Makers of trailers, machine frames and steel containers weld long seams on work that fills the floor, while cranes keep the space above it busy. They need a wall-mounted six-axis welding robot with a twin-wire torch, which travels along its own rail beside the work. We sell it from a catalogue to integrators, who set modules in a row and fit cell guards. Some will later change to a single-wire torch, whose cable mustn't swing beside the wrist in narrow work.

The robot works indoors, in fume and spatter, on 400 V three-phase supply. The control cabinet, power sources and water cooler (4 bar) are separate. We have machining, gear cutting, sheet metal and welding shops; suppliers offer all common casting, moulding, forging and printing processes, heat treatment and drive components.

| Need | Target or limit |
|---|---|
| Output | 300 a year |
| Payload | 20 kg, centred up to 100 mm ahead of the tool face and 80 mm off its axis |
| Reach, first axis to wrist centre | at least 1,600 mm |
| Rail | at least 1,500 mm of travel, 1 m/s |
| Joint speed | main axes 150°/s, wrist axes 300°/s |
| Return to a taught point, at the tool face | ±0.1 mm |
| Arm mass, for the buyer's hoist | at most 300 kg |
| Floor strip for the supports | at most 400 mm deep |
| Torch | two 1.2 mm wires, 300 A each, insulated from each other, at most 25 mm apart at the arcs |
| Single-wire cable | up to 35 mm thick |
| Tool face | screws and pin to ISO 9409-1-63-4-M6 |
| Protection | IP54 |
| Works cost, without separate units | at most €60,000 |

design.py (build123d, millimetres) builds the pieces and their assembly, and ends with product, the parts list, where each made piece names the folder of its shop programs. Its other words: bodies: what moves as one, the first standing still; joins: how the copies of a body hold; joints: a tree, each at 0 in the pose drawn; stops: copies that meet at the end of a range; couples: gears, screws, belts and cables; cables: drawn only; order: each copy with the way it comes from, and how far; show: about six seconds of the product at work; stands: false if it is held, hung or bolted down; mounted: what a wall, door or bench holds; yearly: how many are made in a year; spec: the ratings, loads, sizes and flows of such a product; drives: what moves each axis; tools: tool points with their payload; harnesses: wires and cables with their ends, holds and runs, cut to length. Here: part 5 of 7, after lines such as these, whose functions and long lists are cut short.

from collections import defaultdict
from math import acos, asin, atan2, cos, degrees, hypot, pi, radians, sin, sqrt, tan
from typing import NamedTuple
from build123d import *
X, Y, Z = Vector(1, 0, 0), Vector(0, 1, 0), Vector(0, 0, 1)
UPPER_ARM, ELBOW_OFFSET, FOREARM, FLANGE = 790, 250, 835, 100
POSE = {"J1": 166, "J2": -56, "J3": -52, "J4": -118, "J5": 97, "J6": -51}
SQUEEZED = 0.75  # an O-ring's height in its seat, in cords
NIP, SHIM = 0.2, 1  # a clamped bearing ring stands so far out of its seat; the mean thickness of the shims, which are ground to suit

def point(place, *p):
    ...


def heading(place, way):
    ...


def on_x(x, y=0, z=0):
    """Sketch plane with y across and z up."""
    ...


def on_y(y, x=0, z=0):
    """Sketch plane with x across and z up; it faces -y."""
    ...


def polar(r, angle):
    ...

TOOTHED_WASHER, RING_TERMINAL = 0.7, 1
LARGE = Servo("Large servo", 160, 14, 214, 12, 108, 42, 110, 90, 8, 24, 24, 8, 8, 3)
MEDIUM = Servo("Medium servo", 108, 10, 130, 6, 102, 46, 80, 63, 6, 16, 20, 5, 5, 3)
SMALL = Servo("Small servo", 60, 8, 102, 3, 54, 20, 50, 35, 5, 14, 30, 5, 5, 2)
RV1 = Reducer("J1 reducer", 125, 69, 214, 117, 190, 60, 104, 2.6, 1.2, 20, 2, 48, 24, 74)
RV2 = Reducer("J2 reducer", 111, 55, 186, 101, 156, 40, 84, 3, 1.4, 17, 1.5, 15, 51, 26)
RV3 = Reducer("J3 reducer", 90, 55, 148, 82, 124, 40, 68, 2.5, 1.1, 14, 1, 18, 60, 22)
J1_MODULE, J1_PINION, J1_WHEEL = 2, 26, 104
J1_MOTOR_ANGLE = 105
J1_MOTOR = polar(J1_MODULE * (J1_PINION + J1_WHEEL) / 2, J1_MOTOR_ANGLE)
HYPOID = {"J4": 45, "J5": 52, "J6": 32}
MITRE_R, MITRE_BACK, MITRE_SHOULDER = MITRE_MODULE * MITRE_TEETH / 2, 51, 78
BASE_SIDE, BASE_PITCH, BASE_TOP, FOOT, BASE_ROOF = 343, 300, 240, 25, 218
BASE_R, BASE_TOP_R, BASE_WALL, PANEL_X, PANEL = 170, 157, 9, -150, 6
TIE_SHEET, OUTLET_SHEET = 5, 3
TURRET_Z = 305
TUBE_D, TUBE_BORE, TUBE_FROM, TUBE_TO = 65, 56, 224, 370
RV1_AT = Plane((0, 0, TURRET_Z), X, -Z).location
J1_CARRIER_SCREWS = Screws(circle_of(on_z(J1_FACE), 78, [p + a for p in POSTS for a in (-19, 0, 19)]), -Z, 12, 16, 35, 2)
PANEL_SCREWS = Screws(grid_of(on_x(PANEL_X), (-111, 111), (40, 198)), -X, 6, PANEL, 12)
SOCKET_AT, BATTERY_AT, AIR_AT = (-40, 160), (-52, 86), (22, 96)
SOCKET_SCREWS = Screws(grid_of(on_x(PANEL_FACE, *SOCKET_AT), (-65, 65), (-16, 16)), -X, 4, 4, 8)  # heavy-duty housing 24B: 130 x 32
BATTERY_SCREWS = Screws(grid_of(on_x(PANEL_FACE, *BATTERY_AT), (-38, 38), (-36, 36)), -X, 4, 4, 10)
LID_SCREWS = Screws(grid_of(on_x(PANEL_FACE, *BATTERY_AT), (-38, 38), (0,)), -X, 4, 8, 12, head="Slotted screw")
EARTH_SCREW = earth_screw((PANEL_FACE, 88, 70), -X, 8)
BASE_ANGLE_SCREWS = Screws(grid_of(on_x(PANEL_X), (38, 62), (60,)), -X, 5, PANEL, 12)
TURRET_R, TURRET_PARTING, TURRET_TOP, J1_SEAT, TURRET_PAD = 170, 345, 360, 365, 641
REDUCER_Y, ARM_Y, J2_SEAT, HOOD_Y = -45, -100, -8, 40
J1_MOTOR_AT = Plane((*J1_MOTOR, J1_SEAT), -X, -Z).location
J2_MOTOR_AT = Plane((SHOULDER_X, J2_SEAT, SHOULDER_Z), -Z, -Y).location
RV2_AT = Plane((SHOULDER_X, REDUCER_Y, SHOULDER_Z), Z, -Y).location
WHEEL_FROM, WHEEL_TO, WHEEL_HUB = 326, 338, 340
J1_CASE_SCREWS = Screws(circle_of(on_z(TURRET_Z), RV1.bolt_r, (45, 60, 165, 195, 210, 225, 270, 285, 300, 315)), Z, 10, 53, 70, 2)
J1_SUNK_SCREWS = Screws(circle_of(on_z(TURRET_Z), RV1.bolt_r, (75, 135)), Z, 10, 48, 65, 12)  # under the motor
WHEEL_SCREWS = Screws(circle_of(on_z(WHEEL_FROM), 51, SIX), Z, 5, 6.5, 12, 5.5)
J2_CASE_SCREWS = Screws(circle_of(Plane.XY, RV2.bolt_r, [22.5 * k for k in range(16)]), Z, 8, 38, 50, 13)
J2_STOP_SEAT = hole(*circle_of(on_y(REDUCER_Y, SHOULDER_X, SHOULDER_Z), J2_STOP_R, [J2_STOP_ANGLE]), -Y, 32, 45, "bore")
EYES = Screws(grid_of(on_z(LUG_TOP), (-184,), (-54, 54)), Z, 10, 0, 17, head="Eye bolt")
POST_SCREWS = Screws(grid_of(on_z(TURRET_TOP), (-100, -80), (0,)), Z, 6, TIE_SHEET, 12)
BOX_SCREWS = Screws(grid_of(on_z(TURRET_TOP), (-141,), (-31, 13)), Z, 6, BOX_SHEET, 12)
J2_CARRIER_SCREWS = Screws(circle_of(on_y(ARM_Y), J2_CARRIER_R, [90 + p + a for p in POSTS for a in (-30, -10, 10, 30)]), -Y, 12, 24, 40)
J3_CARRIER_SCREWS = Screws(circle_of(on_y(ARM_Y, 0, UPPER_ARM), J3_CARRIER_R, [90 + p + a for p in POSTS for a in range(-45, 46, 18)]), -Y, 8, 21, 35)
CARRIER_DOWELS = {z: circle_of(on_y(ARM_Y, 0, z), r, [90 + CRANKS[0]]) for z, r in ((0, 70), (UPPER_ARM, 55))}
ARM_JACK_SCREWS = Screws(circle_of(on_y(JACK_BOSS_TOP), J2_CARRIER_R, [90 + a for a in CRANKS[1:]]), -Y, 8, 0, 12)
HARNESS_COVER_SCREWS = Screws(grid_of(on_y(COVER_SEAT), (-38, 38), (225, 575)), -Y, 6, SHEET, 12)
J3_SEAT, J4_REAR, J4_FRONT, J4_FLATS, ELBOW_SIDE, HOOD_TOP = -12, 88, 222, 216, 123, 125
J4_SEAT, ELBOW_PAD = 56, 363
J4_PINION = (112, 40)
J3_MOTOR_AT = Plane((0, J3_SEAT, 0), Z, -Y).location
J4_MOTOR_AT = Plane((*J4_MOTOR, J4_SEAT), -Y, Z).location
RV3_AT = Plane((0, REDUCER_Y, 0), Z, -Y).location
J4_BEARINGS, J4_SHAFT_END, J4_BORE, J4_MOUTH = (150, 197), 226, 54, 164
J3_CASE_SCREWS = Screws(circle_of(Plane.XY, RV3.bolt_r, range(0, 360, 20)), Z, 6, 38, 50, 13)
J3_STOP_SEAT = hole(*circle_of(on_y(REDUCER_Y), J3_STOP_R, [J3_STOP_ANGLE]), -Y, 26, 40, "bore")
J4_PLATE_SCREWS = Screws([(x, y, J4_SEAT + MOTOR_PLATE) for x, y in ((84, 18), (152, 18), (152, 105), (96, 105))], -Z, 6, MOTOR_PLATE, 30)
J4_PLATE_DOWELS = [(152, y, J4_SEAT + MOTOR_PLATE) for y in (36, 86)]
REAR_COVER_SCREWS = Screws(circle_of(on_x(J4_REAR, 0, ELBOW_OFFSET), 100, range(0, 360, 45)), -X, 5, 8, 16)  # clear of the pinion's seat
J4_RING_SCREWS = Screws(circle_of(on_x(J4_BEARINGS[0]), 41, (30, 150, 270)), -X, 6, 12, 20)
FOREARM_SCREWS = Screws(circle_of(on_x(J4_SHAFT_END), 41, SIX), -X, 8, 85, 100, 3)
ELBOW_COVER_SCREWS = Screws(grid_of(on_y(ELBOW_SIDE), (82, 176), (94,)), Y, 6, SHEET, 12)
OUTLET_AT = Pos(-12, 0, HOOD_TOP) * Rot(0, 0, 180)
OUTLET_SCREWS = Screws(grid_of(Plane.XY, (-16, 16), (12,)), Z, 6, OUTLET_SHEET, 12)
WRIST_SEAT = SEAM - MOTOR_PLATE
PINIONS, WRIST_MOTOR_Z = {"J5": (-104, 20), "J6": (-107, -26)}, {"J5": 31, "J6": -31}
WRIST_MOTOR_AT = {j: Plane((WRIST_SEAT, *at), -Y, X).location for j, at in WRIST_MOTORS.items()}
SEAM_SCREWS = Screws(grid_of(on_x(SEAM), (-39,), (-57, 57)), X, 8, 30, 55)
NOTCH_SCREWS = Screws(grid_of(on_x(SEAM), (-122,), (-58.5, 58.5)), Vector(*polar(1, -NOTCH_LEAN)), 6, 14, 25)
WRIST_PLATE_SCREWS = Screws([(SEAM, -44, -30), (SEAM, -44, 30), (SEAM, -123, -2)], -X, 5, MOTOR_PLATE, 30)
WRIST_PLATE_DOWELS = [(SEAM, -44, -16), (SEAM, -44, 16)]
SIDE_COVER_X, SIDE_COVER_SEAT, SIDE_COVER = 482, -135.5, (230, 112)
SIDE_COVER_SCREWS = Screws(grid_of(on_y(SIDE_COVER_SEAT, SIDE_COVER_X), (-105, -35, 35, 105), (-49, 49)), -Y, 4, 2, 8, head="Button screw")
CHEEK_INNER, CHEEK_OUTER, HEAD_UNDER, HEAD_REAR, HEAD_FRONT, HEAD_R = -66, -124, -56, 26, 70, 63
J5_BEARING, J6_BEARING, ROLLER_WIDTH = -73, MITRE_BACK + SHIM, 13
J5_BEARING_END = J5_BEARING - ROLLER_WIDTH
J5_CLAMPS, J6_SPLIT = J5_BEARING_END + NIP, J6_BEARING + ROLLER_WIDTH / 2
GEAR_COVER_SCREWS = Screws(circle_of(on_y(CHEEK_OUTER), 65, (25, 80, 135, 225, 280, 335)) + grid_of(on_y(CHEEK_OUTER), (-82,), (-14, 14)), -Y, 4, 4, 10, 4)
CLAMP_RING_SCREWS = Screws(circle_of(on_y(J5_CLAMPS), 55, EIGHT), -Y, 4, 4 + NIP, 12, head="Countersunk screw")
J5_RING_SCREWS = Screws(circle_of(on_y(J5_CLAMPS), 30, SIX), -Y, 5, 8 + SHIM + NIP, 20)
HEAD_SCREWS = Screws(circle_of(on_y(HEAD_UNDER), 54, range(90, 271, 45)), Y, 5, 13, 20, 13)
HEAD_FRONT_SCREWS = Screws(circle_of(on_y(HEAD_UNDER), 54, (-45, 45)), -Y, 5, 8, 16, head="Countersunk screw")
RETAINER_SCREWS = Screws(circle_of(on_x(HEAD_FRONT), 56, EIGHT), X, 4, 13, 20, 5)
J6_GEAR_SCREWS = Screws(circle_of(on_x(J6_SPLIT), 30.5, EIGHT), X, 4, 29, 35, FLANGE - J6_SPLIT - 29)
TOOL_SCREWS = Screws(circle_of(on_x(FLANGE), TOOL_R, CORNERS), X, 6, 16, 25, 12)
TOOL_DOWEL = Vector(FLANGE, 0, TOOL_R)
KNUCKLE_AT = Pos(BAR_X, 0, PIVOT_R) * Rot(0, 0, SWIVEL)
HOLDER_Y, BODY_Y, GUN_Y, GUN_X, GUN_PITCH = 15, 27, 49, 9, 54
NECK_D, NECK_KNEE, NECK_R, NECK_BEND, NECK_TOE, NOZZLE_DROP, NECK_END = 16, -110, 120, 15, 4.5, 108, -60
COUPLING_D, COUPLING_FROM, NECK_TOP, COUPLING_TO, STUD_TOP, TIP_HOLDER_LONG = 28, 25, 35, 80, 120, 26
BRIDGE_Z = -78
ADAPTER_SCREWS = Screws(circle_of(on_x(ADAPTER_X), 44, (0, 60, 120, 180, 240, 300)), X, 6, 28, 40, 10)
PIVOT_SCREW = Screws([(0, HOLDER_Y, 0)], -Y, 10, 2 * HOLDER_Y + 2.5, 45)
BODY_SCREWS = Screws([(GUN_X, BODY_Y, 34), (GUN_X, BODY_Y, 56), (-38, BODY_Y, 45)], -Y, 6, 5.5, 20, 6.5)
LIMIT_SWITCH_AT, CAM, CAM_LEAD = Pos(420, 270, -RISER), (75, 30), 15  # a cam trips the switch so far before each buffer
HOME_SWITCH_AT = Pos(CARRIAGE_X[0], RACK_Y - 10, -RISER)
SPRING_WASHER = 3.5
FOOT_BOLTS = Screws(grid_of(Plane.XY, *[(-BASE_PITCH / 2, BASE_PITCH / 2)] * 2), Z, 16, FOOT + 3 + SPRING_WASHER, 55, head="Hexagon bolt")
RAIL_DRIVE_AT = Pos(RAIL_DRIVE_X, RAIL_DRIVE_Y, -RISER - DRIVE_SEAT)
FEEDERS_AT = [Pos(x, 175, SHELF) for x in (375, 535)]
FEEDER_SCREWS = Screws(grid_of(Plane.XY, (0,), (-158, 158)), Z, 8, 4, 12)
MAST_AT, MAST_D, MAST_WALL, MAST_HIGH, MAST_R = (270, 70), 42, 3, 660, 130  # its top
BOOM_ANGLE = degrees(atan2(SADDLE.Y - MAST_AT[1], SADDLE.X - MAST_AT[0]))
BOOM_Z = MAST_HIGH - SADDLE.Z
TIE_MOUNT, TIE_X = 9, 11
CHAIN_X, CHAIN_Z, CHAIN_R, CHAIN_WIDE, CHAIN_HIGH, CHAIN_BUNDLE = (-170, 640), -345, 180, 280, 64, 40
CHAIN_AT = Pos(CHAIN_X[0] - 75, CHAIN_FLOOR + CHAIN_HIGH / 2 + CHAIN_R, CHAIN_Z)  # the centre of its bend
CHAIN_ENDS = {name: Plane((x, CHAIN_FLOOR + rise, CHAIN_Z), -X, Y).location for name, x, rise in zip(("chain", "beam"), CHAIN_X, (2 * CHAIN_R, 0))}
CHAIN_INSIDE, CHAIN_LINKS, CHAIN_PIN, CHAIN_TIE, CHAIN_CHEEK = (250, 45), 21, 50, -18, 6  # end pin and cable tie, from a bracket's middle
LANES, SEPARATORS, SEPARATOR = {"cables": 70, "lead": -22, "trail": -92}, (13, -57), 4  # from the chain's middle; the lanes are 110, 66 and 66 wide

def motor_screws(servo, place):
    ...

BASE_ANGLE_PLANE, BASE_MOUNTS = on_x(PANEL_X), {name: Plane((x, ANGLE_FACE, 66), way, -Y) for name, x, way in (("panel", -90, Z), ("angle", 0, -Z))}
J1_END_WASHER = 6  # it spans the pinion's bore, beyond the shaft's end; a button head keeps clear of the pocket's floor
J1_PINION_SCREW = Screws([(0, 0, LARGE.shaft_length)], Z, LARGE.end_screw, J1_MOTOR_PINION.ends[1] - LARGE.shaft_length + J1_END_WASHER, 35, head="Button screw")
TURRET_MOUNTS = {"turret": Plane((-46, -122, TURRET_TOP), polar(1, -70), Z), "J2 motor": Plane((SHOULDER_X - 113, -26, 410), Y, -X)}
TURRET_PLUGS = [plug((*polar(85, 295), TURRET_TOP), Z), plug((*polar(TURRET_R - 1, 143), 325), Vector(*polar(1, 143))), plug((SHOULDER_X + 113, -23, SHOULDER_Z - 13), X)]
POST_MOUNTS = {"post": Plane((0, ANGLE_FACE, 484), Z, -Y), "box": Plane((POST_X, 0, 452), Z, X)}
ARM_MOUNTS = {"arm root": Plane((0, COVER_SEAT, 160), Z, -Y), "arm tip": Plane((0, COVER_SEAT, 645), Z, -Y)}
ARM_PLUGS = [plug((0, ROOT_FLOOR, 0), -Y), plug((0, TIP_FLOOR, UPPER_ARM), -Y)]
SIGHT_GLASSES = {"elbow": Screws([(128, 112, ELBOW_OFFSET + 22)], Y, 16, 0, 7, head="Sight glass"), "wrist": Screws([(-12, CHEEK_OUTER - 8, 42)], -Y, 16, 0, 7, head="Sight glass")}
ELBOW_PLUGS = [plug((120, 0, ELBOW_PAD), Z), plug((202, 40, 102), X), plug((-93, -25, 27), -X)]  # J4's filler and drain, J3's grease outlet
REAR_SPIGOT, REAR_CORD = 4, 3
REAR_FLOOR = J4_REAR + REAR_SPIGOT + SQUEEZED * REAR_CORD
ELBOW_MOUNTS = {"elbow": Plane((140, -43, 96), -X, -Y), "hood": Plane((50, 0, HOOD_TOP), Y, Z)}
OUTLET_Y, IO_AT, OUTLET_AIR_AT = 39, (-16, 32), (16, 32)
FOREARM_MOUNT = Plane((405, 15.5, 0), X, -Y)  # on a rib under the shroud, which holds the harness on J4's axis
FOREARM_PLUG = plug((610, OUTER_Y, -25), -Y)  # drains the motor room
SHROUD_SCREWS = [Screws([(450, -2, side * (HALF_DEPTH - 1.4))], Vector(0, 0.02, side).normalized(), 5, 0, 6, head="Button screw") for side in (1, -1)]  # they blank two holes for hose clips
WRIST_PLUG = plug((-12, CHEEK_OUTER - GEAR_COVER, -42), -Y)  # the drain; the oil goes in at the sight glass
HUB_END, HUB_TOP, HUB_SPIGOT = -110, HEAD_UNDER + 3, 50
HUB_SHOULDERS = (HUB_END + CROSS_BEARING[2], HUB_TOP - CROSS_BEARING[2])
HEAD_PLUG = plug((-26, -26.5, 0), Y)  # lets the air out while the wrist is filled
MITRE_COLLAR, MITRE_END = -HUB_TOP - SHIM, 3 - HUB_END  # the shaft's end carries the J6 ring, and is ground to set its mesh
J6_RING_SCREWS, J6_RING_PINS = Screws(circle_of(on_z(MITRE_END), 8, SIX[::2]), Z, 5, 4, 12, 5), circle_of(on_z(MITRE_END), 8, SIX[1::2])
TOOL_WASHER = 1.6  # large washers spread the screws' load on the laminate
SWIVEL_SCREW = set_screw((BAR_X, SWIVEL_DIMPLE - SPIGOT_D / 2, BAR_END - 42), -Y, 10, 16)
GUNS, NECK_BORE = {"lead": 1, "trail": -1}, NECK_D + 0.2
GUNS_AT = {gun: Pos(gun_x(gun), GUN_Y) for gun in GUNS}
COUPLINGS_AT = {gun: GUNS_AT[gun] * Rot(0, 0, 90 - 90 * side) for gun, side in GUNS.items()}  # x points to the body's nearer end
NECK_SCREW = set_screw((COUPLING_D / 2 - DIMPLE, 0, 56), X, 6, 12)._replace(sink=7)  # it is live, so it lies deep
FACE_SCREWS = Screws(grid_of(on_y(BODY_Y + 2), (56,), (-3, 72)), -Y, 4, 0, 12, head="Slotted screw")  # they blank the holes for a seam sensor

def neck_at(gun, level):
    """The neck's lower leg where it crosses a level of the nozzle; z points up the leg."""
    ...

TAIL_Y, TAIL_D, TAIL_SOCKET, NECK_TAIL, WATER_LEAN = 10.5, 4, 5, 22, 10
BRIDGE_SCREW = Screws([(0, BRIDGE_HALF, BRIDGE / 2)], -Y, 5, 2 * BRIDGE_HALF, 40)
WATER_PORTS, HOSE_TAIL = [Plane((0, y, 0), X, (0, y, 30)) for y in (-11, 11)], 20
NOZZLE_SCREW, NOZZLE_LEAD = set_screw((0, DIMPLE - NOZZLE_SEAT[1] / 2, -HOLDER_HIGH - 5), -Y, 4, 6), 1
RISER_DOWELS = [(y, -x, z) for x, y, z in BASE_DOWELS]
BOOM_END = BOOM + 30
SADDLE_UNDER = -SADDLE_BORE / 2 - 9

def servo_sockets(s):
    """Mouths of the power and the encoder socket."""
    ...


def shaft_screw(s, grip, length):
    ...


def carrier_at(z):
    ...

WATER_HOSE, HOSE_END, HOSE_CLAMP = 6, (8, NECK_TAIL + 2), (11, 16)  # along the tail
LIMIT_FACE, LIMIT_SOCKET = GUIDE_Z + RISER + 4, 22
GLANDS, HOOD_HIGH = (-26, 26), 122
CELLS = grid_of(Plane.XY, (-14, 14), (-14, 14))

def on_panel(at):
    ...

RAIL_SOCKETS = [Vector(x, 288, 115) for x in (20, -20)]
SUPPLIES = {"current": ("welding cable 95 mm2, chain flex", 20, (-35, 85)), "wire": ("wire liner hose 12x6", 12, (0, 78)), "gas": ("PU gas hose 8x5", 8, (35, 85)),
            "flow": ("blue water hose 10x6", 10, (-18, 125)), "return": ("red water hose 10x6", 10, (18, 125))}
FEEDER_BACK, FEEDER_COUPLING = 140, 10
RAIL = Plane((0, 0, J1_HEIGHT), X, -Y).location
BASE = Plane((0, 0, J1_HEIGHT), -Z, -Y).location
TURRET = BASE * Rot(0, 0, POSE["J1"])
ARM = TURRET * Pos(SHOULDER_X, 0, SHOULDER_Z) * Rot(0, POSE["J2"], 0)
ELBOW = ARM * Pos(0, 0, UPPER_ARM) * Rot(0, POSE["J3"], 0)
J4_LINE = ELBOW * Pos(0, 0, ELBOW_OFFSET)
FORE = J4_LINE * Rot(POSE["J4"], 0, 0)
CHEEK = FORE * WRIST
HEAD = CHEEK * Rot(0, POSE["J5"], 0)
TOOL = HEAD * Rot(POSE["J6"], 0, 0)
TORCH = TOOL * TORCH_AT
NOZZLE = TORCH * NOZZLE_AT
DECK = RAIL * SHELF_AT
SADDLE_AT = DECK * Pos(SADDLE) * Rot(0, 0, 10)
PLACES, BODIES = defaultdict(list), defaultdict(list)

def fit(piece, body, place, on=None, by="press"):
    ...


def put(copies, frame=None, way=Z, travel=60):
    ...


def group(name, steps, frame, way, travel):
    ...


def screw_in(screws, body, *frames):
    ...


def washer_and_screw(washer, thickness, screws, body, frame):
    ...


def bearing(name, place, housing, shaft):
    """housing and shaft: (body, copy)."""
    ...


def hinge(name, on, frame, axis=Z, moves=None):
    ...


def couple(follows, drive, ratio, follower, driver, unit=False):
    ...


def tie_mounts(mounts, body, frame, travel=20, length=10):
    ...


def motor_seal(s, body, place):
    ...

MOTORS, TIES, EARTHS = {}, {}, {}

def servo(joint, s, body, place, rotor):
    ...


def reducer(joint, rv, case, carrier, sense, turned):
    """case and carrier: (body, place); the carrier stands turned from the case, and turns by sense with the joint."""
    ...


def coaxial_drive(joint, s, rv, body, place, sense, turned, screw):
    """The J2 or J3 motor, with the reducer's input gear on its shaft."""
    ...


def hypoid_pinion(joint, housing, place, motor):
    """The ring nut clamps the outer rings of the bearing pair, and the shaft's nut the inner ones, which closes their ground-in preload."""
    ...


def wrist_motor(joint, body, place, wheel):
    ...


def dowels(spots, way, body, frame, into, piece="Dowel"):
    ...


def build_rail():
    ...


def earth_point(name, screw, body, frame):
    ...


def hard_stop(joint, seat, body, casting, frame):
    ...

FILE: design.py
def build_j1():
    hinge("J1", "carriage", TURRET * Pos(0, 0, TURRET_Z - 10), Z, "turret")
    sun = BASE * Rot(0, 0, -(RV1.ratio - 1) * POSE["J1"])
    sun_in_turret = -RV1.ratio * POSE["J1"]
    pinion_angle = J1_MOTOR_ANGLE + 180 + 180 / J1_PINION + (J1_MOTOR_ANGLE - sun_in_turret) * J1_WHEEL / J1_PINION
    motor, rotor = TURRET * J1_MOTOR_AT, TURRET * Plane((*J1_MOTOR, J1_SEAT), polar(1, pinion_angle), -Z).location
    centre = ("J1 centre gear", "J1 reducer centre gear-1")
    base = [put(fit("Base", "carriage", BASE)), put(fit("Cable tube", "carriage", BASE, "Base-1"), BASE, Z, 30),
            put(fit("Cable grommet", "carriage", BASE * Plane((0, 0, BASE_ROOF), X, -Z).location, "Base-1"), BASE, -Z, 240),
            put(reducer("J1", RV1, ("turret", TURRET * RV1_AT), ("carriage", BASE * RV1_AT), 1, POSE["J1"]), BASE, Z, 150), screw_in(J1_CARRIER_SCREWS, "carriage", BASE)]
    steps = [dowels(RISER_DOWELS, Z, "carriage", RAIL, "Riser plate-1", "Base dowel"), *group("base", base, BASE, Z, 80),
             put([fit("Washer M16", "carriage", BASE * Pos(at + Z * FOOT)) for at in FOOT_BOLTS.spots], BASE, Z, 20), *washer_and_screw("Spring washer M16", SPRING_WASHER, FOOT_BOLTS, "carriage", BASE),
             put(fit("J1 reducer centre gear", centre[0], sun), BASE, Z, 90), put(fit("Centre wheel", centre[0], sun), BASE, Z), screw_in(WHEEL_SCREWS, centre[0], sun),
             put(bearing("Centre bearing", BASE * Pos(0, 0, WHEEL_HUB), ("turret", "Turret-1"), centre), BASE, Z),
             *group("turret", [put(fit("Turret", "turret", TURRET)), put(fit("J1 tube seal", "turret", TURRET * Plane((0, 0, TURRET_TOP), X, -Z).location, "Turret-1"), TURRET, -Z, 70)], BASE, Z, 90),
             *[screw_in(screws, "turret", TURRET) for screws in (J1_CASE_SCREWS, J1_SUNK_SCREWS, *TURRET_PLUGS, EYES)], *tie_mounts(TURRET_MOUNTS, "turret", TURRET),
             put(fit("Cable grommet", "carriage", BASE * Pos(0, 0, TUBE_TO), "Cable tube-1"), BASE, Z, 30), motor_seal(LARGE, "turret", motor),
             put(fit("Tie post", "turret", TURRET), TURRET), screw_in(POST_SCREWS, "turret", TURRET), *tie_mounts(POST_MOUNTS, "turret", TURRET, length=8),
             *group("J1 motor", [put(servo("J1", LARGE, "turret", motor, rotor)), put(fit("J1 pinion", "J1 rotor", rotor), motor, Z, 40),
                                 *washer_and_screw("Thick end washer M8", J1_END_WASHER, J1_PINION_SCREW, "J1 rotor", rotor)], BASE, Z, 300),
             screw_in(motor_screws(LARGE, Location()), "turret", motor)]
    hinge(centre[0], "turret", BASE * Pos(0, 0, WHEEL_HUB + 5))
    couple(centre[0], "J1", -RV1.ratio, centre[1], "J1 reducer crank-1", unit=True)
    couple("J1 rotor", centre[0], J1_WHEEL / J1_PINION, "J1 pinion-1", "Centre wheel-1")
    return steps


def build_j2():
    hinge("J2", "turret", ARM * Pos(0, REDUCER_Y - 10, 0), Y, "upper arm")
    return [put(reducer("J2", RV2, ("turret", TURRET * RV2_AT), ("upper arm", ARM * carrier_at(0)), -1, -POSE["J2"]), TURRET, -Y, 140), screw_in(J2_CASE_SCREWS, "turret", TURRET * RV2_AT),
            *coaxial_drive("J2", LARGE, RV2, "turret", TURRET * J2_MOTOR_AT, -1, -POSE["J2"], shaft_screw(LARGE, 12, 25)),
            *hard_stop("J2", J2_STOP_SEAT, "turret", "Turret-1", TURRET), dowels(CARRIER_DOWELS[0], -Y, "upper arm", ARM, "J2 reducer carrier-1", "Carrier dowel"),
            put(fit("Upper arm", "upper arm", ARM), ARM, -Y, 110), *[screw_in(screws, "upper arm", ARM) for screws in (J2_CARRIER_SCREWS, ARM_JACK_SCREWS)], *tie_mounts(ARM_MOUNTS, "upper arm", ARM)]


def build_elbow():
    hinge("J3", "upper arm", ELBOW * Pos(0, REDUCER_Y - 10, 0), Y, "elbow")
    hinge("J4", "elbow", J4_LINE * Pos(J4_BEARINGS[1] + 6, 0, 0), X, "forearm")
    housing, shaft = ("elbow", "Elbow housing-1"), ("forearm", "J4 shaft-1")
    motor, pinion = ELBOW * J4_MOTOR_AT, ELBOW * Pos(*J4_PINION, J4_SEAT)
    steps = [put(fit("Elbow housing", "elbow", ELBOW)),
             *[put(bearing("J4 bearing", J4_LINE * on_x(x).location, housing, shaft), ELBOW, way, 90) for x, way in zip(J4_BEARINGS, (-X, X))],
             put(fit("J4 front seal", "elbow", J4_LINE * Plane((J4_FRONT - 1, 0, 0), Y, -X).location, housing[1]), ELBOW, X, 20),
             put(fit("J4 shaft", "forearm", FORE), ELBOW, X, 160), put([fit(shim, "forearm", FORE * on_x(J4_BEARINGS[0] - SHIM).location) for shim in ("J4 ring shim", "J4 shim")], ELBOW, -X, 90),
             put(fit("J4 hypoid ring", "forearm", FORE), ELBOW, -X, 90), screw_in(J4_RING_SCREWS, "forearm", FORE),
             put(fit("Forearm", "forearm", FORE), ELBOW, X, 20), screw_in(FOREARM_SCREWS, "forearm", FORE),
             *hypoid_pinion("J4", housing, pinion, motor), dowels(J4_PLATE_DOWELS, -Z, "elbow", ELBOW, housing[1]),
             *group("J4 drive", [put(fit("J4 motor plate", "elbow", ELBOW)), *wrist_motor("J4", "elbow", motor, pinion)], ELBOW, -Z, 180), screw_in(J4_PLATE_SCREWS, "elbow", ELBOW),
             put(fit("Rear cover O-ring", "elbow", J4_LINE * on_x(REAR_FLOOR - SQUEEZED * REAR_CORD / 2).location), ELBOW, -X, 30),
             *group("rear cover", [put(fit("Rear cover", "elbow", J4_LINE)), put(fit("J4 rear seal", "elbow", J4_LINE * on_x(J4_REAR - 4).location, "Rear cover-1"), ELBOW, X, 20)], ELBOW, -X, 30),
             screw_in(REAR_COVER_SCREWS, "elbow", ELBOW), screw_in(SIGHT_GLASSES["elbow"], "elbow", ELBOW), *[screw_in(plugged, "elbow", ELBOW) for plugged in ELBOW_PLUGS],
             *tie_mounts(ELBOW_MOUNTS, "elbow", ELBOW), *tie_mounts({"forearm": FOREARM_MOUNT}, "forearm", FORE, 100),
             put(reducer("J3", RV3, ("elbow", ELBOW * RV3_AT), ("upper arm", ARM * carrier_at(UPPER_ARM)), 1, POSE["J3"]), ELBOW, -Y, 90), screw_in(J3_CASE_SCREWS, "elbow", ELBOW * RV3_AT),
             *coaxial_drive("J3", MEDIUM, RV3, "elbow", ELBOW * J3_MOTOR_AT, 1, POSE["J3"], shaft_screw(MEDIUM, 12, 20)),
             *hard_stop("J3", J3_STOP_SEAT, *housing, ELBOW), dowels(CARRIER_DOWELS[UPPER_ARM], -Y, "upper arm", ARM, "J3 reducer carrier-1", "Carrier dowel"),
             put(fit("Outlet bracket", "elbow", ELBOW * OUTLET_AT), ELBOW, Z, 20), screw_in(OUTLET_SCREWS, "elbow", ELBOW * OUTLET_AT),
             *bulkhead("IO socket", "elbow", on_outlet(IO_AT), OUTLET_SHEET), *bulkhead("Air union", "elbow", on_outlet(OUTLET_AIR_AT), OUTLET_SHEET)]
    couple("J4 pinion", "J4", HYPOID["J4"], "J4 hypoid pinion-1", "J4 hypoid ring-1", unit=True)
    return [*group("elbow", steps, ELBOW, Y, 120), screw_in(J3_CARRIER_SCREWS, "upper arm", ARM), *[screw_in(plugged, "upper arm", ARM) for plugged in ARM_PLUGS]]


def on_outlet(at):
    return ELBOW * OUTLET_AT * Plane((at[0], OUTLET_Y, at[1]), X, Y).location


def bulkhead(piece, body, place, wall):
    return [put(fit(piece, body, place), place, Z, 25), put(fit(f"{piece} nut", body, place * Pos(0, 0, -wall - 4)), place, -Z, 20)]


def build_wrist():
    hinge("J5", "forearm", CHEEK * Pos(0, J5_BEARING - 6, 0), Y, "head")
    hinge("J6", "head", HEAD * Pos(J6_SPLIT, 0, 0), X, "flange")
    hinge("J6 cross shaft", "head", HEAD * Pos(0, HUB_TOP - 3, 0), Y)
    cheek, hub, cross = ("forearm", "Wrist cheek-1"), ("head", "J5 hub-1"), ("J6 cross shaft", "Mitre shaft-1")
    mitre = HEAD * Rot(0, POSE["J6"], 0) * on_y(0).location
    motors = {j: FORE * at for j, at in WRIST_MOTOR_AT.items()}
    pinions = {j: FORE * on_x(WRIST_SEAT, *at).location for j, at in PINIONS.items()}
    ring_pins = [mitre * Plane(at, (at.X, at.Y, 0), Z).location for at in J6_RING_PINS]  # each slot lies in the line of the load
    hub_steps = [put(fit("J5 hub", "head", HEAD)), *[put(bearing("Cross shaft bearing", HEAD * on_y(y).location, hub, cross), HEAD, way, 20) for y, way in ((HUB_TOP, Y), (HUB_SHOULDERS[0], -Y))],
                 put(fit("Cross shaft shim", cross[0], mitre * Pos(0, 0, MITRE_COLLAR)), HEAD, Y, 20),
                 *group("cross shaft", [put(fit("Mitre shaft", cross[0], mitre)), put([fit("Spring pin", cross[0], at, [cross[1], "J6 hypoid ring-1"]) for at in ring_pins], mitre, Z, 20)], HEAD, Y, 80)]
    output = [put(fit("Mitre wheel", "flange", TOOL * on_x(0).location)), put(fit("Bore liner", "flange", TOOL * on_x(0).location, "Mitre wheel-1"), HEAD, -X, 20),
              put(fit("Mitre wheel shim", "flange", TOOL * on_x(MITRE_BACK).location), HEAD, X, 20),
              put(bearing("Wrist bearing", HEAD * on_x(J6_BEARING).location, ("head", "Wrist head-1"), ("flange", "Mitre wheel-1")), HEAD, X, 20),
              put(fit("Tool flange", "flange", TOOL), HEAD, X, 20), screw_in(J6_GEAR_SCREWS, "flange", TOOL)]
    head = [put(fit("Wrist head", "head", HEAD)), put(fit("J6 rear seal", "head", HEAD * on_x(30.5).location, "Wrist head-1"), HEAD, X, 50),
            *group("J5 hub", hub_steps, HEAD, -Y, 35), screw_in(HEAD_SCREWS, "head", HEAD), screw_in(HEAD_FRONT_SCREWS, "head", HEAD), *group("J6 output", output, HEAD, X, 60),
            *group("retainer", [put(fit("J6 retainer", "head", HEAD)), put(fit("J6 front seal", "head", HEAD * Plane((88, 0, 0), Y, -X).location, "J6 retainer-1"), HEAD, X, 20)], HEAD, X, 45),
            screw_in(RETAINER_SCREWS, "head", HEAD)]
    steps = [put(fit("Wrist cheek", "forearm", FORE)), put(bearing("Wrist bearing", CHEEK * on_y(J5_BEARING).location, cheek, hub), CHEEK, -Y, 70),
             put(fit("Clamp ring", "forearm", CHEEK), CHEEK, -Y), screw_in(CLAMP_RING_SCREWS, "forearm", CHEEK),
             put(fit("J5 seal", "forearm", CHEEK * on_y(CHEEK_INNER).location, cheek[1]), CHEEK, Y, 20), *group("head", head, CHEEK, Y, 60),
             put(fit("J5 ring shim", "head", HEAD * on_y(J5_BEARING_END).location), CHEEK, -Y), put(fit("J5 hypoid ring", "head", HEAD), CHEEK, -Y), screw_in(J5_RING_SCREWS, "head", HEAD),
             *[step for j in PINIONS for step in hypoid_pinion(j, cheek, pinions[j], motors[j])],
             put(fit("Cross shaft shim", cross[0], mitre * Pos(0, 0, -HUB_END)), CHEEK, -Y), put(fit("J6 hypoid ring", cross[0], mitre), CHEEK, -Y), screw_in(J6_RING_SCREWS, cross[0], mitre),
             dowels(WRIST_PLATE_DOWELS, -X, "forearm", FORE, cheek[1]), put(fit("Wrist motor plate", "forearm", FORE), FORE, -X, 20), screw_in(WRIST_PLATE_SCREWS, "forearm", FORE),
             *[step for j in PINIONS for step in wrist_motor(j, "forearm", motors[j], pinions[j])]]
    couple("J5 pinion", "J5", HYPOID["J5"], "J5 hypoid pinion-1", "J5 hypoid ring-1", unit=True)
    couple(cross[0], "J6", 1, cross[1], "Mitre wheel-1")
    couple("J6 pinion", cross[0], HYPOID["J6"], "J6 hypoid pinion-1", "J6 hypoid ring-1", unit=True)
    return [dowels(SEAM_SCREWS.spots, X, "forearm", FORE, "Forearm-1", "Dowel sleeve"), *group("wrist", steps, FORE, X, 160),
            *[screw_in(screws, "forearm", FORE) for screws in (SEAM_SCREWS, NOTCH_SCREWS, FOREARM_PLUG, *SHROUD_SCREWS)], screw_in(HEAD_PLUG, "head", HEAD),
            put(fit("Gear cover", "forearm", CHEEK), CHEEK, -Y, 20), screw_in(GEAR_COVER_SCREWS, "forearm", CHEEK), screw_in(SIGHT_GLASSES["wrist"], "forearm", CHEEK), screw_in(WRIST_PLUG, "forearm", CHEEK)]


def build_panel_and_covers():
    socket, battery = BASE * on_panel(SOCKET_AT), BASE * on_panel(BATTERY_AT)
    panel = [put(fit("Connector panel", "carriage", BASE)), put(fit("Tie angle", "carriage", BASE), BASE, X, 20), screw_in(BASE_ANGLE_SCREWS, "carriage", BASE),
             *tie_mounts(BASE_MOUNTS, "carriage", BASE, length=8),
             put(fit("Base socket", "carriage", socket), socket, Z, 20), screw_in(SOCKET_SCREWS, "carriage", BASE),
             put(fit("Battery box", "carriage", battery), battery, Z), screw_in(BATTERY_SCREWS, "carriage", BASE),
             *bulkhead("Air union", "carriage", BASE * on_panel(AIR_AT), PANEL), *earth_point("robot", EARTH_SCREW, "carriage", BASE)]
    return [*group("panel", panel, BASE, -X, 190), screw_in(PANEL_SCREWS, "carriage", BASE),
            put([fit("Backup cell", "carriage", battery * Pos(at)) for at in CELLS], battery, Z), put(fit("Battery lid", "carriage", battery), battery, Z, 20), screw_in(LID_SCREWS, "carriage", BASE),
            put(fit("Cable box", "turret", TURRET), TURRET, Z, 290), screw_in(BOX_SCREWS, "turret", TURRET),
            put(fit("Harness cover", "upper arm", ARM), ARM, -Y), screw_in(HARNESS_COVER_SCREWS, "upper arm", ARM),
            *group("elbow cover", [put(fit("Elbow cover", "elbow", ELBOW)), put(fit("Elbow cover side", "elbow", ELBOW, "Elbow cover-1", "weld"), ELBOW, Y)], ELBOW, X, 170),
            screw_in(ELBOW_COVER_SCREWS, "elbow", ELBOW),
            put(fit("Side cover", "forearm", FORE * on_y(SIDE_COVER_SEAT, SIDE_COVER_X).location), FORE, -Y, 20), screw_in(SIDE_COVER_SCREWS, "forearm", FORE),
            put(fit("Connector hood", "carriage", socket), socket, Z, 30)]


def build_neck(gun):
    """Its three tubes are silver-soldered into coupling and tip holder, with the collar slid midway in a wet rag; that is then glued, and the sleeve goes on over the tip end."""
    name, leg, top = gun.capitalize(), TORCH * neck_at(gun, NECK_END), TORCH * COUPLINGS_AT[gun]
    neck, core, feed = (fit(f"{name} {pipe}", "flange", TORCH) for pipe in ("neck", "core", "feed pipe"))
    coupling = fit("Neck coupling", "flange", top, [neck, core, feed], "solder")
    steps = [put(core), put(neck) | {"along": core}, put(feed) | {"along": neck}, put(fit("Neck collar", "flange", top, neck, "glue"), TORCH, Z, 95),
             put(coupling, TORCH, Z, 30), put(fit("Tip holder", "flange", leg, [neck, core], "solder"), leg, -Z, 20),
             put([fit("Neck tail", "flange", top * Pos(0, side * TAIL_Y, COUPLING_TO), coupling, "solder") for side in (1, -1)], TORCH, Z, 50),
             put(fit(f"{name} sleeve", "flange", TORCH, neck, "glue")) | {"along": neck}]
    return group(f"{gun} neck", steps, leg, Z, 80)

def build_torch():
    bridge, guns = TORCH * Pos(GUN_X, GUN_Y, BRIDGE_Z), [TORCH * at for at in GUNS_AT.values()]
    sleeves = [f"{gun.capitalize()} sleeve-1" for gun in GUNS]
    legs = [TORCH * neck_at(gun, NECK_END) for gun in GUNS]
    fork = [put(fit("Nozzle holder", "flange", NOZZLE)), *[put(fit("Hose tail", "flange", NOZZLE * at.location, "Nozzle holder-1", "solder"), NOZZLE, at.z_dir, 20) for at in WATER_PORTS],
            *[put(fit("Neck bush", "flange", leg, "Nozzle holder-1"), leg) for leg in legs], *[step for gun in GUNS for step in build_neck(gun)],
            *[put(fit("Gas diffuser", "flange", leg), leg, -Z, 25) for leg in legs],
            *[put(fit("Neck bridge", "flange", half, sleeves, "clamp"), half, Y, 30) for half in (bridge, bridge * Rot(0, 0, 180))], screw_in(BRIDGE_SCREW, "flange", bridge),
            put(fit("Nut M5", "flange", bridge * Plane(BRIDGE_SCREW.spots[0], X, Y).location), TORCH, Y, 15),
            *[put(fit("Contact tip", "flange", leg), leg, -Z, 12) for leg in legs],
            put(fit("Gas nozzle", "flange", NOZZLE), NOZZLE, -Z, 70), screw_in(NOZZLE_SCREW, "flange", NOZZLE)]
    torch = [put(fit("Torch body", "flange", TORCH)), screw_in(FACE_SCREWS, "flange", TORCH), *group("necks", fork, TORCH, -Z, 150),
             *[screw_in(NECK_SCREW, "flange", TORCH * at) for at in COUPLINGS_AT.values()],
             *[put([fit(f"Power cable {part}", "flange", at * Pos(0, 0, STUD_TOP)) for part in ("end", "nut")], TORCH, Z, 20) for at in guns],
             put(hoses := [fit("Water hose end", "flange", at * Pos(0, 0, HOSE_END[0]), f"Neck tail-{k}") for k, at in enumerate(PLACES["Neck tail"], 1)], TORCH, Z, 70),
             put([fit("Water hose clamp", "flange", at * Rot(0, 0, 90), on, "crimp") for on, at in zip(hoses, PLACES["Neck tail"])], TORCH, Z, 70),
             put([fit("Cuff", "flange", at) for at in guns], TORCH, Z, 90),
             put([fit("Conduit end", "flange", at, f"Cuff-{k}") for k, at in enumerate(guns, 1)], TORCH, Z, 35),
             put([fit("Ear clamp", "flange", at, f"Conduit end-{k}", "crimp") for k, at in enumerate(guns, 1)], TORCH, Z, 65),
             put(fit("Torch holder", "flange", TORCH), TORCH, -Y, 20), screw_in(BODY_SCREWS, "flange", TORCH)]
    stack = (("Conduit saddle", 0), ("End washer M6", SADDLE_UNDER - 1.6), ("Lock nut", SADDLE_UNDER - 1.6))
    hanger = [put(fit("Hanger rope", "carriage", SADDLE_AT)),
              *[put(fit(piece, "carriage", SADDLE_AT * Pos(0, 0, z) * Rot(180 * (piece == "Lock nut"), 0, 0)), DECK, -Z, 115) for piece, z in stack]]
    boom_end = DECK * Pos(*MAST_AT) * Rot(0, 0, BOOM_ANGLE) * on_x(BOOM_END, 0, MAST_HIGH).location
    return [dowels([TOOL_DOWEL], X, "flange", TOOL, "Tool flange-1", "Flange pin"), put(fit("Insulating disc", "flange", TOOL), TOOL, X, 25), *washer_and_screw("End washer M6", TOOL_WASHER, TOOL_SCREWS, "flange", TOOL),
            put(fit("Torch bracket", "flange", TOOL), TOOL, X, 20), screw_in(ADAPTER_SCREWS, "flange", TOOL),
            put(fit("Knuckle", "flange", TOOL * KNUCKLE_AT), TOOL, Z, 70), screw_in(SWIVEL_SCREW, "flange", TOOL),
            *group("torch", torch, TORCH, Y, 30), *washer_and_screw("Large washer M10", 2.5, PIVOT_SCREW, "flange", TORCH),
            put([fit("Wire feeder", "carriage", DECK * at) for at in FEEDERS_AT], DECK, Z), screw_in(FEEDER_SCREWS, "carriage", *[DECK * at for at in FEEDERS_AT]),
            *group("hanger", hanger, DECK, -Z, 80), put(fit("Lock nut", "carriage", SADDLE_AT * Pos(0, 0, BOOM_Z + MAST_D / 2)), DECK, Z, 40),
            put(fit("Tube plug", "carriage", boom_end, "Mast-1"), boom_end, Z, 25)]


ORDER = [*build_rail(), *build_j1(), *build_j2(), *build_elbow(), *build_wrist(), *build_panel_and_covers(), *build_torch()]


# =========================================================================================== wiring
# The controller stands in a cabinet of its own; its two cables end at the base's connector. Its stop circuit cuts the amplifiers and drops the brakes.
#   400 V three-phase, one protected amplifier channel a motor: J1, J2 12 A on 2.5 mm2; J3 4 A on 1 mm2; J4 to J6 1.5 A on AWG20; rail 5 A on 1.5 mm2
#   24 V brake output, 4.2 A in all: J1, J2 1 A; J3 0.6 A; J4 to J6 0.3 A, each on its own pair in the motor's power plug; rail 0.7 A
#   5 V, 0.15 A an encoder, with its data pair and the 6 V of the four backup cells, in a screened cable of three pairs
#   24 V, 1 A at the elbow's socket with eight inputs and eight outputs; 24 V, 0.02 A to the rail's home and limit switches; 42 V, 4 A to each wire feeder; air at 6 bar
#   Welding current, 300 A to each feeder on 95 mm2 from its own power source; the return goes to the work. Beam, carriage and robot each have their own earth wire.
# All single wires in the arm lie beside motor phases, and are insulated for 600 V; the motors' plugs are sealed to IP67.
# The harness is tied off untwisted with J1 and J4 at zero. It lies free along J1 for 440 mm and along J4 for 420 mm: 420 and 475 degrees a metre each way.
POWER = {LARGE: ("2.5 mm2", 12, 1, "M23 6", "M12 8"), MEDIUM: ("1 mm2", 4, 0.6, "M17 6", "M12 8"), SMALL: ("AWG20", 1.5, 0.3, "M12 power 6", "M8 6")}
BRAKE_WIRE = {LARGE: "AWG24", MEDIUM: "AWG24", SMALL: "AWG22"}  # the M12 power contacts crimp nothing thinner
# The contacts for U, V, W, PE, BK+ and BK- in the 5+PE inserts; PE is the leading contact, which is bonded to the shell.
POWER_PINS = {"M23 6": ("1", "2", "6", "PE", "4", "5")} | dict.fromkeys(("M17 6", "M12 power 6"), ("1", "2", "3", "PE", "4", "5"))
# The 19-pole M23 socket is pinned like the standard cordsets.
IO_SUPPLY = {19: ("24V", "red", 1), 6: ("0V", "blue", 1), 12: ("IO PE", "green-yellow", 0)}
SIGNALS = [(f"{kind}{k}", "violet", 0.1) for kind in ("RI", "RO") for k in range(1, 9)]
IO_PINS = IO_SUPPLY | dict(zip([pin for pin in range(1, 20) if pin not in IO_SUPPLY], SIGNALS))
# On the M12 socket of a switch to IEC 60947-5-2, a normally open output is pin 4 and a normally closed one pin 2.
SWITCH_OUTPUTS = {"home": ("4", "black"), "limit": ("2", "white")}
ENCODER_CORES = {"5V": "red", "0V": "black", "D+": "green", "D-": "yellow", "BAT+": "pink", "BAT-": "grey"}


def end(on, by, frame, at, out, **words):
    return {"on": on, "by": by, "at": point(frame, at), "out": heading(frame, out)} | {word: heading(frame, value) if isinstance(value, Vector) else value for word, value in words.items()}


def led(frame, *points):
    return [point(frame, p) for p in points]


def tied(name, bundle, aside=0):
    copy, place = TIES[name]
    return {"tie": copy, "at": point(place, -TIE_X if aside else TIE_X, aside, TIE_MOUNT + bundle / 2), "along": heading(place, X)}


def encoder_cable(joint, source, pins):
    return {"kind": "3x2x0.14 screened robot cable", "d": 4, "from": source, "to": f"{joint} encoder",
            "cores": [[net if net.startswith("BAT") and joint in MOTORS else f"{joint} {net}", str(next(pins)), str(k), colour, 0.15 if k < 3 else 0.01] for k, (net, colour) in enumerate(ENCODER_CORES.items(), 1)]}


ON_THE_BENCH = {"after": "Air union nut-2"}  # the panel is wired before it goes on


def in_base(by, at, along):
    """A stripping point or a splice in the base."""
    return {"by": by, "body": "carriage", "at": point(BASE, at), "along": heading(BASE, Vector(along).normalized())}


def arm_harness():
    ends = {"base": end("Connector panel-1", "heavy-duty 96", BASE * on_panel(SOCKET_AT), (-24, 0, -6), -Z, drawn="Base socket-1", amps=16),
            "io": end("Outlet bracket-1", "M23 19", on_outlet(IO_AT), (0, 0, -10), -Z, drawn="IO socket-1"),
            "jackets": in_base("strip", (-116, -11, 153), (1, 0.2, -0.5))}
    # The encoder cables are stripped behind the socket. Their battery cores go to two crimped splices, which the cells feed.
    for net, side in (("BAT+", 1), ("BAT-", -1)):
        ends[f"{net} cells"] = end("Battery box-1", "lead", BASE * on_panel(BATTERY_AT), (20, 30, -28 - 6 * side), Y) | ON_THE_BENCH
        ends[f"{net} splice"] = in_base("splice", (-100 + 8 * side, -50, 145), (0, -1, 0))
    pins, stripped, wires, cables = iter(range(1, 97)), iter(range(1, 37)), [], []
    straight = {"row": Y}
    angled = {joint: [{"exit": Z, "row": Y}, {"exit": -Y, "row": Z}] for joint in ("J1", "J2")} | {"J4": [straight | {"exit": X}] * 2}
    for joint, motor in sorted(MOTORS.items()):
        s = motor["size"]
        size, amps, brake, *plugs = POWER[s]
        for kind, on, by, at, words in zip(("power", "encoder"), ("case", "case" if s is SMALL else "cap"), plugs, servo_sockets(s), angled.get(joint, [straight] * 2)):
            ends[f"{joint} {kind}"] = end(motor[on], by, motor["place"], at, -Z if s is SMALL else X, keyed="by the branch's length and its label", **words)
        cores = [*[(net, f"{size} flex 600 V {colour}", amps) for net, colour in zip("UVW", ("red", "white", "black"))], ("PE", f"{size} flex 600 V green-yellow", 0),
                 ("BK+", f"{BRAKE_WIRE[s]} flex PTFE 600 V brown", brake), ("BK-", f"{BRAKE_WIRE[s]} flex PTFE 600 V blue", brake)]
        wires += [[f"{joint} {net}", f"base.{next(pins)}", f"{joint} power.{pin}", wire, load] for pin, (net, wire, load) in zip(POWER_PINS[plugs[0]], cores)]
        cables.append(encoder_cable(joint, "jackets", stripped))
        wires += [[net, f"{net} splice.1" if net.startswith("BAT") else f"base.{next(pins)}", f"jackets.{pin}", f"0.14 mm2 flex 600 V {colour}", load] for net, pin, _, colour, load in cables[-1]["cores"]]
    wires += [[net, f"base.{next(pins)}", f"io.{pin}", f"AWG26 flex PTFE 600 V {colour}", load] for pin, (net, colour, load) in IO_PINS.items()]
    wires += [[net, f"{net} cells.1", f"{net} splice.1", f"AWG24 PTFE 600 V {ENCODER_CORES[net]}", 0.01] for net in ("BAT+", "BAT-")]
    holds = {**{name: tied(name, 24) | ON_THE_BENCH for name in BASE_MOUNTS}, **{name: tied(name, 24) for name in POST_MOUNTS}, "J2 motor": tied("J2 motor", 11), "forearm": tied("forearm", 13),
             **{name: tied(name, 19) for name in ("turret", "arm root", "arm tip", "elbow", "hood")}}
    runs = [["base", 36, "jackets", 91, "panel", 180, *led(BASE, (-45, 0, 6)), "angle", 444, *led(BASE, (4, 0, 224), (4, 0, 370)), "post", 195, *led(TURRET, (-49, 0, 546)), "box"],
            *[["jackets", 60, f"{net} splice", 55, f"{net} cells"] for net in ("BAT+", "BAT-")],
            {"via": ["box", 290, *led(TURRET, (-102, 20, 400), (-125, 70, 390), (-150, 115, 440)), "J1 power"], "cover": "sleeve"},
            ["box", 350, *led(TURRET, (-100, 18, 410), (-108, 52, 415), (-116, 58, 470), (-120, 60, 570)), "J1 encoder"],
            {"via": ["box", 215, *led(TURRET, (-80, -22, 415), (-30, -62, 410), (12, -62, 410)), "J2 motor", 238, *led(TURRET, (30, 25, 408), (50, 54, 405), (130, 85, 405)), "J2 power"], "cover": "sleeve"},
            ["J2 motor", 310, *led(TURRET, (30, 25, 408), (50, 54, 405), (70, 130, 420), (80, 215, 436)), "J2 encoder"],
            {"via": ["box", 195, *led(TURRET, (-92, -25, 398), (-68, -70, 381)), "turret"], "cover": "grey sleeve"},
            # Conduits keep the loops of J2 and J3 from kinking at their ties; the fabric sleeves over them are left out
            {"via": ["turret", 660, *led(TURRET, (0, -240, 380), (90, -335, 420), (165, -330, 500)), *led(ARM, (0, -255, 50)), "arm root"], "cover": "grey conduit 20"},
            {"via": ["arm root", 486, *led(ARM, (0, -229, 400)), "arm tip"], "cover": "grey sleeve"},
            {"via": ["arm tip", 640, *led(ARM, (0, -240, 790)), *led(ELBOW, (160, -225, 70), (250, -165, 85), (220, -85, 94)), "elbow"], "cover": "grey conduit 20"},
            {"via": ["elbow", 160, *led(ELBOW, (95, -64, 122), (62, -52, 144)), "hood"], "cover": "grey sleeve"},
            {"via": ["hood", 125, *led(ELBOW, (30, 45, 152), (5, 20, 157)), "io"], "cover": "sleeve"},
            {"via": ["hood", 140, *led(ELBOW, (44, 65, 150), (14, 96, 148)), "J3 power"], "cover": "sleeve"}, ["hood", 190, *led(ELBOW, (48, 85, 150), (16, 138, 142)), "J3 encoder"],
            *[{"via": ["hood", length, *led(ELBOW, (54, 56, 128), (58, 52, 80), (66, 20, 35), (85, -2, z)), f"J4 {kind}"], "cover": "sleeve"} for kind, length, z in (("power", 255, -5), ("encoder", 310, -45))],
            {"via": ["hood", 690, *led(ELBOW, (30, 64, 168), (-25, 66, 195), (-48, 25, 235)), *led(J4_LINE, (-5, 0, 0), (80, 0, 0)), *led(FORE, (250, 0, 0)), "forearm"], "cover": "braid"},
            *[["forearm", length, *led(FORE, (455, -45, WRIST_MOTOR_Z[joint] / 3)), f"{joint} {kind}"] for joint in PINIONS for kind, length in (("power", 190), ("encoder", 165))]]
    return {"name": "Arm", "after": "@panel", "ends": ends, "holds": holds, "runs": runs, "wires": wires, "cables": cables}


def air_line():
    """It runs beside the harness, in a conduit where it is in the open. It bears less twist, so it passes the tie at J1's foot."""
    ends = {"in": end("Air union-2", "fitting", BASE * on_panel(AIR_AT), (0, 0, -16), -Z) | ON_THE_BENCH, "out": end("Air union-1", "fitting", on_outlet(OUTLET_AIR_AT), (0, 0, -16), -Z)}
    holds = {"panel": tied("panel", 6, 14) | ON_THE_BENCH, **{name: tied(name, 6, side * 14) for name, side in zip(POST_MOUNTS, (-1, 1))},
             **{name: tied(name, 6 if name == "hood" else 14, side * 16) for name, side in (("turret", -1), ("arm root", -1), ("arm tip", -1), ("elbow", -1), ("hood", 0.8))}}
    runs = [["in", 68, "panel", 620, *led(BASE, (-45, 8, -10), (19, 4, 60), (10, 15, 224), (-12, 12, 370)),
             "post", 265, *led(TURRET, (5, -8, 530), (-49, -20, 552), (-104, -18, 500)), "box",
             175, *led(TURRET, (-102, -36, 392), (-82, -80, 379)), "turret"],
            {"via": ["turret", 700, *led(TURRET, (-25, -260, 375), (80, -370, 410), (180, -355, 500)), *led(ARM, (16, -260, 50)), "arm root", 488, "arm tip",
                     760, *led(ARM, (16, -245, 790)), *led(ELBOW, (190, -245, 50), (305, -190, 105), (260, -90, 112)), "elbow"], "cover": "conduit 10"},
            ["elbow", 185, *led(ELBOW, (100, -70, 140), (52, -62, 160)), "hood", 160, *led(ELBOW, (4, 52, 160), (-28, 20, 157)), "out"]]
    return {"name": "Air", "after": "@panel", "ends": ends, "holds": holds, "runs": runs, "cables": [{"kind": "PU hose 6x4", "d": 6, "from": "in", "to": "out"}]}


def through_chain(lane, bundle):
    """The open end on the beam, the ties at both ends of the self-supporting energy chain, and the runs between them."""
    holds = {name: {"tie": TIES[name][0], "at": point(TIES[name][1], CHAIN_TIE, LANES[lane], (CHAIN_HIGH - CHAIN_BUNDLE + bundle) / 2), "along": -X} for name in CHAIN_ENDS}
    bend = led(RAIL * CHAIN_AT * Pos(0, (bundle - CHAIN_BUNDLE) / 2, LANES[lane]), (0, -CHAIN_R, 0), (-CHAIN_R, 0, 0), (0, CHAIN_R, 0))
    return {"cabinet": {"by": "open", "at": holds["beam"]["at"] + X * 200, "out": -X}}, holds, [["cabinet", 200, "beam"], {"via": ["beam", 1565, *bend, "chain"], "chain": True}]


def earth_ring(name, out):
    copy, screw, frame = EARTHS[name]
    return end(copy, "ring M6", frame, Vector(screw.spots[0]) + screw.way * TOOTHED_WASHER, out, row=screw.way) | {"after": copy}


FEEDERS_ON = {"after": f"{FEEDER_SCREWS.name}-{len(PLACES[FEEDER_SCREWS.name])}"}


def carriage_harness():
    """The cables, the air hose and the earth wires of robot and carriage, which go on to the cabinet."""
    ends, holds, runs = through_chain("cables", CHAIN_BUNDLE)
    ends |= {**{f"feeder {k}": end(f"Wire feeder-{k}", "lead", DECK * at, (0, FEEDER_BACK, 40), Y) | FEEDERS_ON for k, at in enumerate(FEEDERS_AT, 1)},
             "hood": end("Base socket-1", "heavy-duty 96", BASE * on_panel(SOCKET_AT), (GLANDS[0], 0, HOOD_HIGH), Z, drawn="Connector hood-1", amps=16),
             "gland": end("Connector hood-1", "lead", BASE * on_panel(SOCKET_AT), (GLANDS[1], 0, HOOD_HIGH), Z),
             "robot earth": earth_ring("robot", Z), "carriage earth": earth_ring("carriage", Y), "air": end("Air union-2", "fitting", BASE * on_panel(AIR_AT), (0, 0, 18), Z),
             "home": end("Home switch-1", "M12 4", RAIL * HOME_SWITCH_AT, (-30, 0, 20), X, exit=-Y, row=Z),
             "limit": end("Limit switch-1", "M12 4", RAIL * LIMIT_SWITCH_AT, (0, 0, LIMIT_SOCKET), Z, exit=-X, row=Y),
             **{f"rail {kind}": end("Rail gearmotor-1", by, RAIL * RAIL_DRIVE_AT, at, Y, row=X) for kind, by, at in zip(("power", "encoder"), ("M23 6", "M12 8"), RAIL_SOCKETS)}}
    pins = iter(range(1, 24))
    wires = [["PE", f"cabinet.{next(pins)}", f"{name} earth.1", "6 mm2 flex green-yellow"] for name in ("robot", "carriage")]
    motor = (("U", "brown", 5), ("V", "black", 5), ("W", "grey", 5), ("PE", "green-yellow", 0), ("BK+", "red", 0.7), ("BK-", "blue", 0.7))
    cables = [{"kind": "robot power and brake cable", "d": 20, "from": "cabinet", "to": "hood", "amps": 12}, {"kind": "screened robot signal cable", "d": 16, "from": "cabinet", "to": "gland", "amps": 1},
              {"kind": "6x1.5 screened robot cable", "d": 11, "from": "cabinet", "to": "rail power",
               "cores": [[f"rail {net}", str(next(pins)), pin, *core] for pin, (net, *core) in zip(POWER_PINS[ends["rail power"]["by"]], motor)]},
              encoder_cable("rail", "cabinet", pins), {"kind": "PU hose 6x4", "d": 6, "from": "cabinet", "to": "air"},
              *[{"kind": "feeder control cable, chain flex", "d": 8, "from": "cabinet", "to": f"feeder {k}", "amps": 4} for k in (1, 2)],
              *[{"kind": "3x0.5 grey flex sensor cable", "d": 7, "from": "cabinet", "to": switch,
                 "cores": [[f"{switch} {net}", str(next(pins)), pin, colour, 0.02] for net, pin, colour in (("24V", "1", "brown"), ("0V", "3", "blue"), ("OUT", *output))]} for switch, output in SWITCH_OUTPUTS.items()]]
    runs += [{"via": ["chain", 500, *led(RAIL, (-50, 665, -190), (-100, 610, -50)), "shelf"], "cover": "ties"}, ["motor", 140, "limit"],
             ["chain", 475, "feeders"], *[["feeders", 105 + 165 * k, *led(DECK * at, (-70, 215, 30)), f"feeder {k}"] for k, at in enumerate(FEEDERS_AT, 1)],
             ["shelf", 305, *led(RAIL, (-50, 375, 80)), "hood"], ["shelf", 280, *led(RAIL, (-75, 375, 80)), "gland"],
             ["shelf", 485, *led(RAIL, (-50, 380, 10), (10, 300, 90), (80, 190, 150)), "robot earth"], ["shelf", 170, "carriage earth"], ["shelf", 370, *led(RAIL, (-50, 380, 0), (15, 270, 70)), "air"],
             {"via": ["shelf", 480, *led(RAIL, (0, 360, -8), (180, 350, -8)), "motor"], "cover": "ties"},
             *[["motor", length, f"rail {kind}"] for kind, length in (("power", 240), ("encoder", 245))],
             ["motor", 700, *led(RAIL, (320, 230, -12), (250, 120, -12), (215, -200, -12)), "switch", 1090, *led(RAIL, (113, -678, -10), (-4, -778, -10), (-168, -588, -10)), "home"]]
    holds |= {name: tied(name, bundle) for name, bundle in (("feeders", 14), ("shelf", 36), ("motor", 18), ("switch", 7))}
    return {"name": "Carriage", "after": "Connector hood-1", "ends": ends, "holds": holds, "runs": runs, "wires": wires, "cables": cables}


def beam_earth():
    """Beam and columns are one weldment, and the base is bolted to the carriage on bare faces; guides and rack carry no fault current."""
    ring = earth_ring("beam", X)
    ends = {"cabinet": {"by": "open", "at": ring["at"] + X * 150 + Z * 6, "out": -X}, "beam": ring}
    return {"name": "Beam earth", "after": ring["after"], "ends": ends, "runs": [["cabinet", 145, "beam"]], "wires": [["PE", "cabinet.1", "beam.1", "16 mm2 green-yellow"]]}


def welding_supplies(k, gun):
    """From the power source, wire drum, gas bottle and cooler beside the beam to one feeder, in its own lane of the chain."""
    ends, holds, runs = through_chain(gun, 34)
    back = DECK * FEEDERS_AT[k - 1] * Pos(0, FEEDER_BACK + FEEDER_COUPLING)
    ends |= {name: end(f"Wire feeder-{k}", "lead" if name == "current" else "fitting", back, (x, 0, z), Y) for name, (_, _, (x, z)) in SUPPLIES.items()}
    holds["fan"] = {"at": point(back, -100, 110 + 50 * k, 105), "along": heading(back, Vector(*polar(1, -20)))}
    runs += [{"via": ["chain", 345 + 150 * k, "fan"], "cover": "ties"}, *[["fan", length + 45 * k, name] for name, length in zip(SUPPLIES, (140, 162, 187, 150, 177))]]
    cables = [{"kind": kind, "d": d, "from": "cabinet", "to": name} | ({"amps": 300} if name == "current" else {}) for name, (kind, d, _) in SUPPLIES.items()]
    return {"name": f"{gun.capitalize()} supplies", "ends": ends, "holds": holds, "runs": runs, "cables": cables} | FEEDERS_ON


def hose(d, finish, *stations):
    """stations: (body, frame, point, way)."""
    return {"d": d, "finish": finish, "through": [[body, point(frame, at), heading(frame, Vector(way).normalized())] for body, frame, at, way in stations]}


RED_HOSE, BLUE_HOSE = "#b3202a plastic", "#1f55c4 plastic"
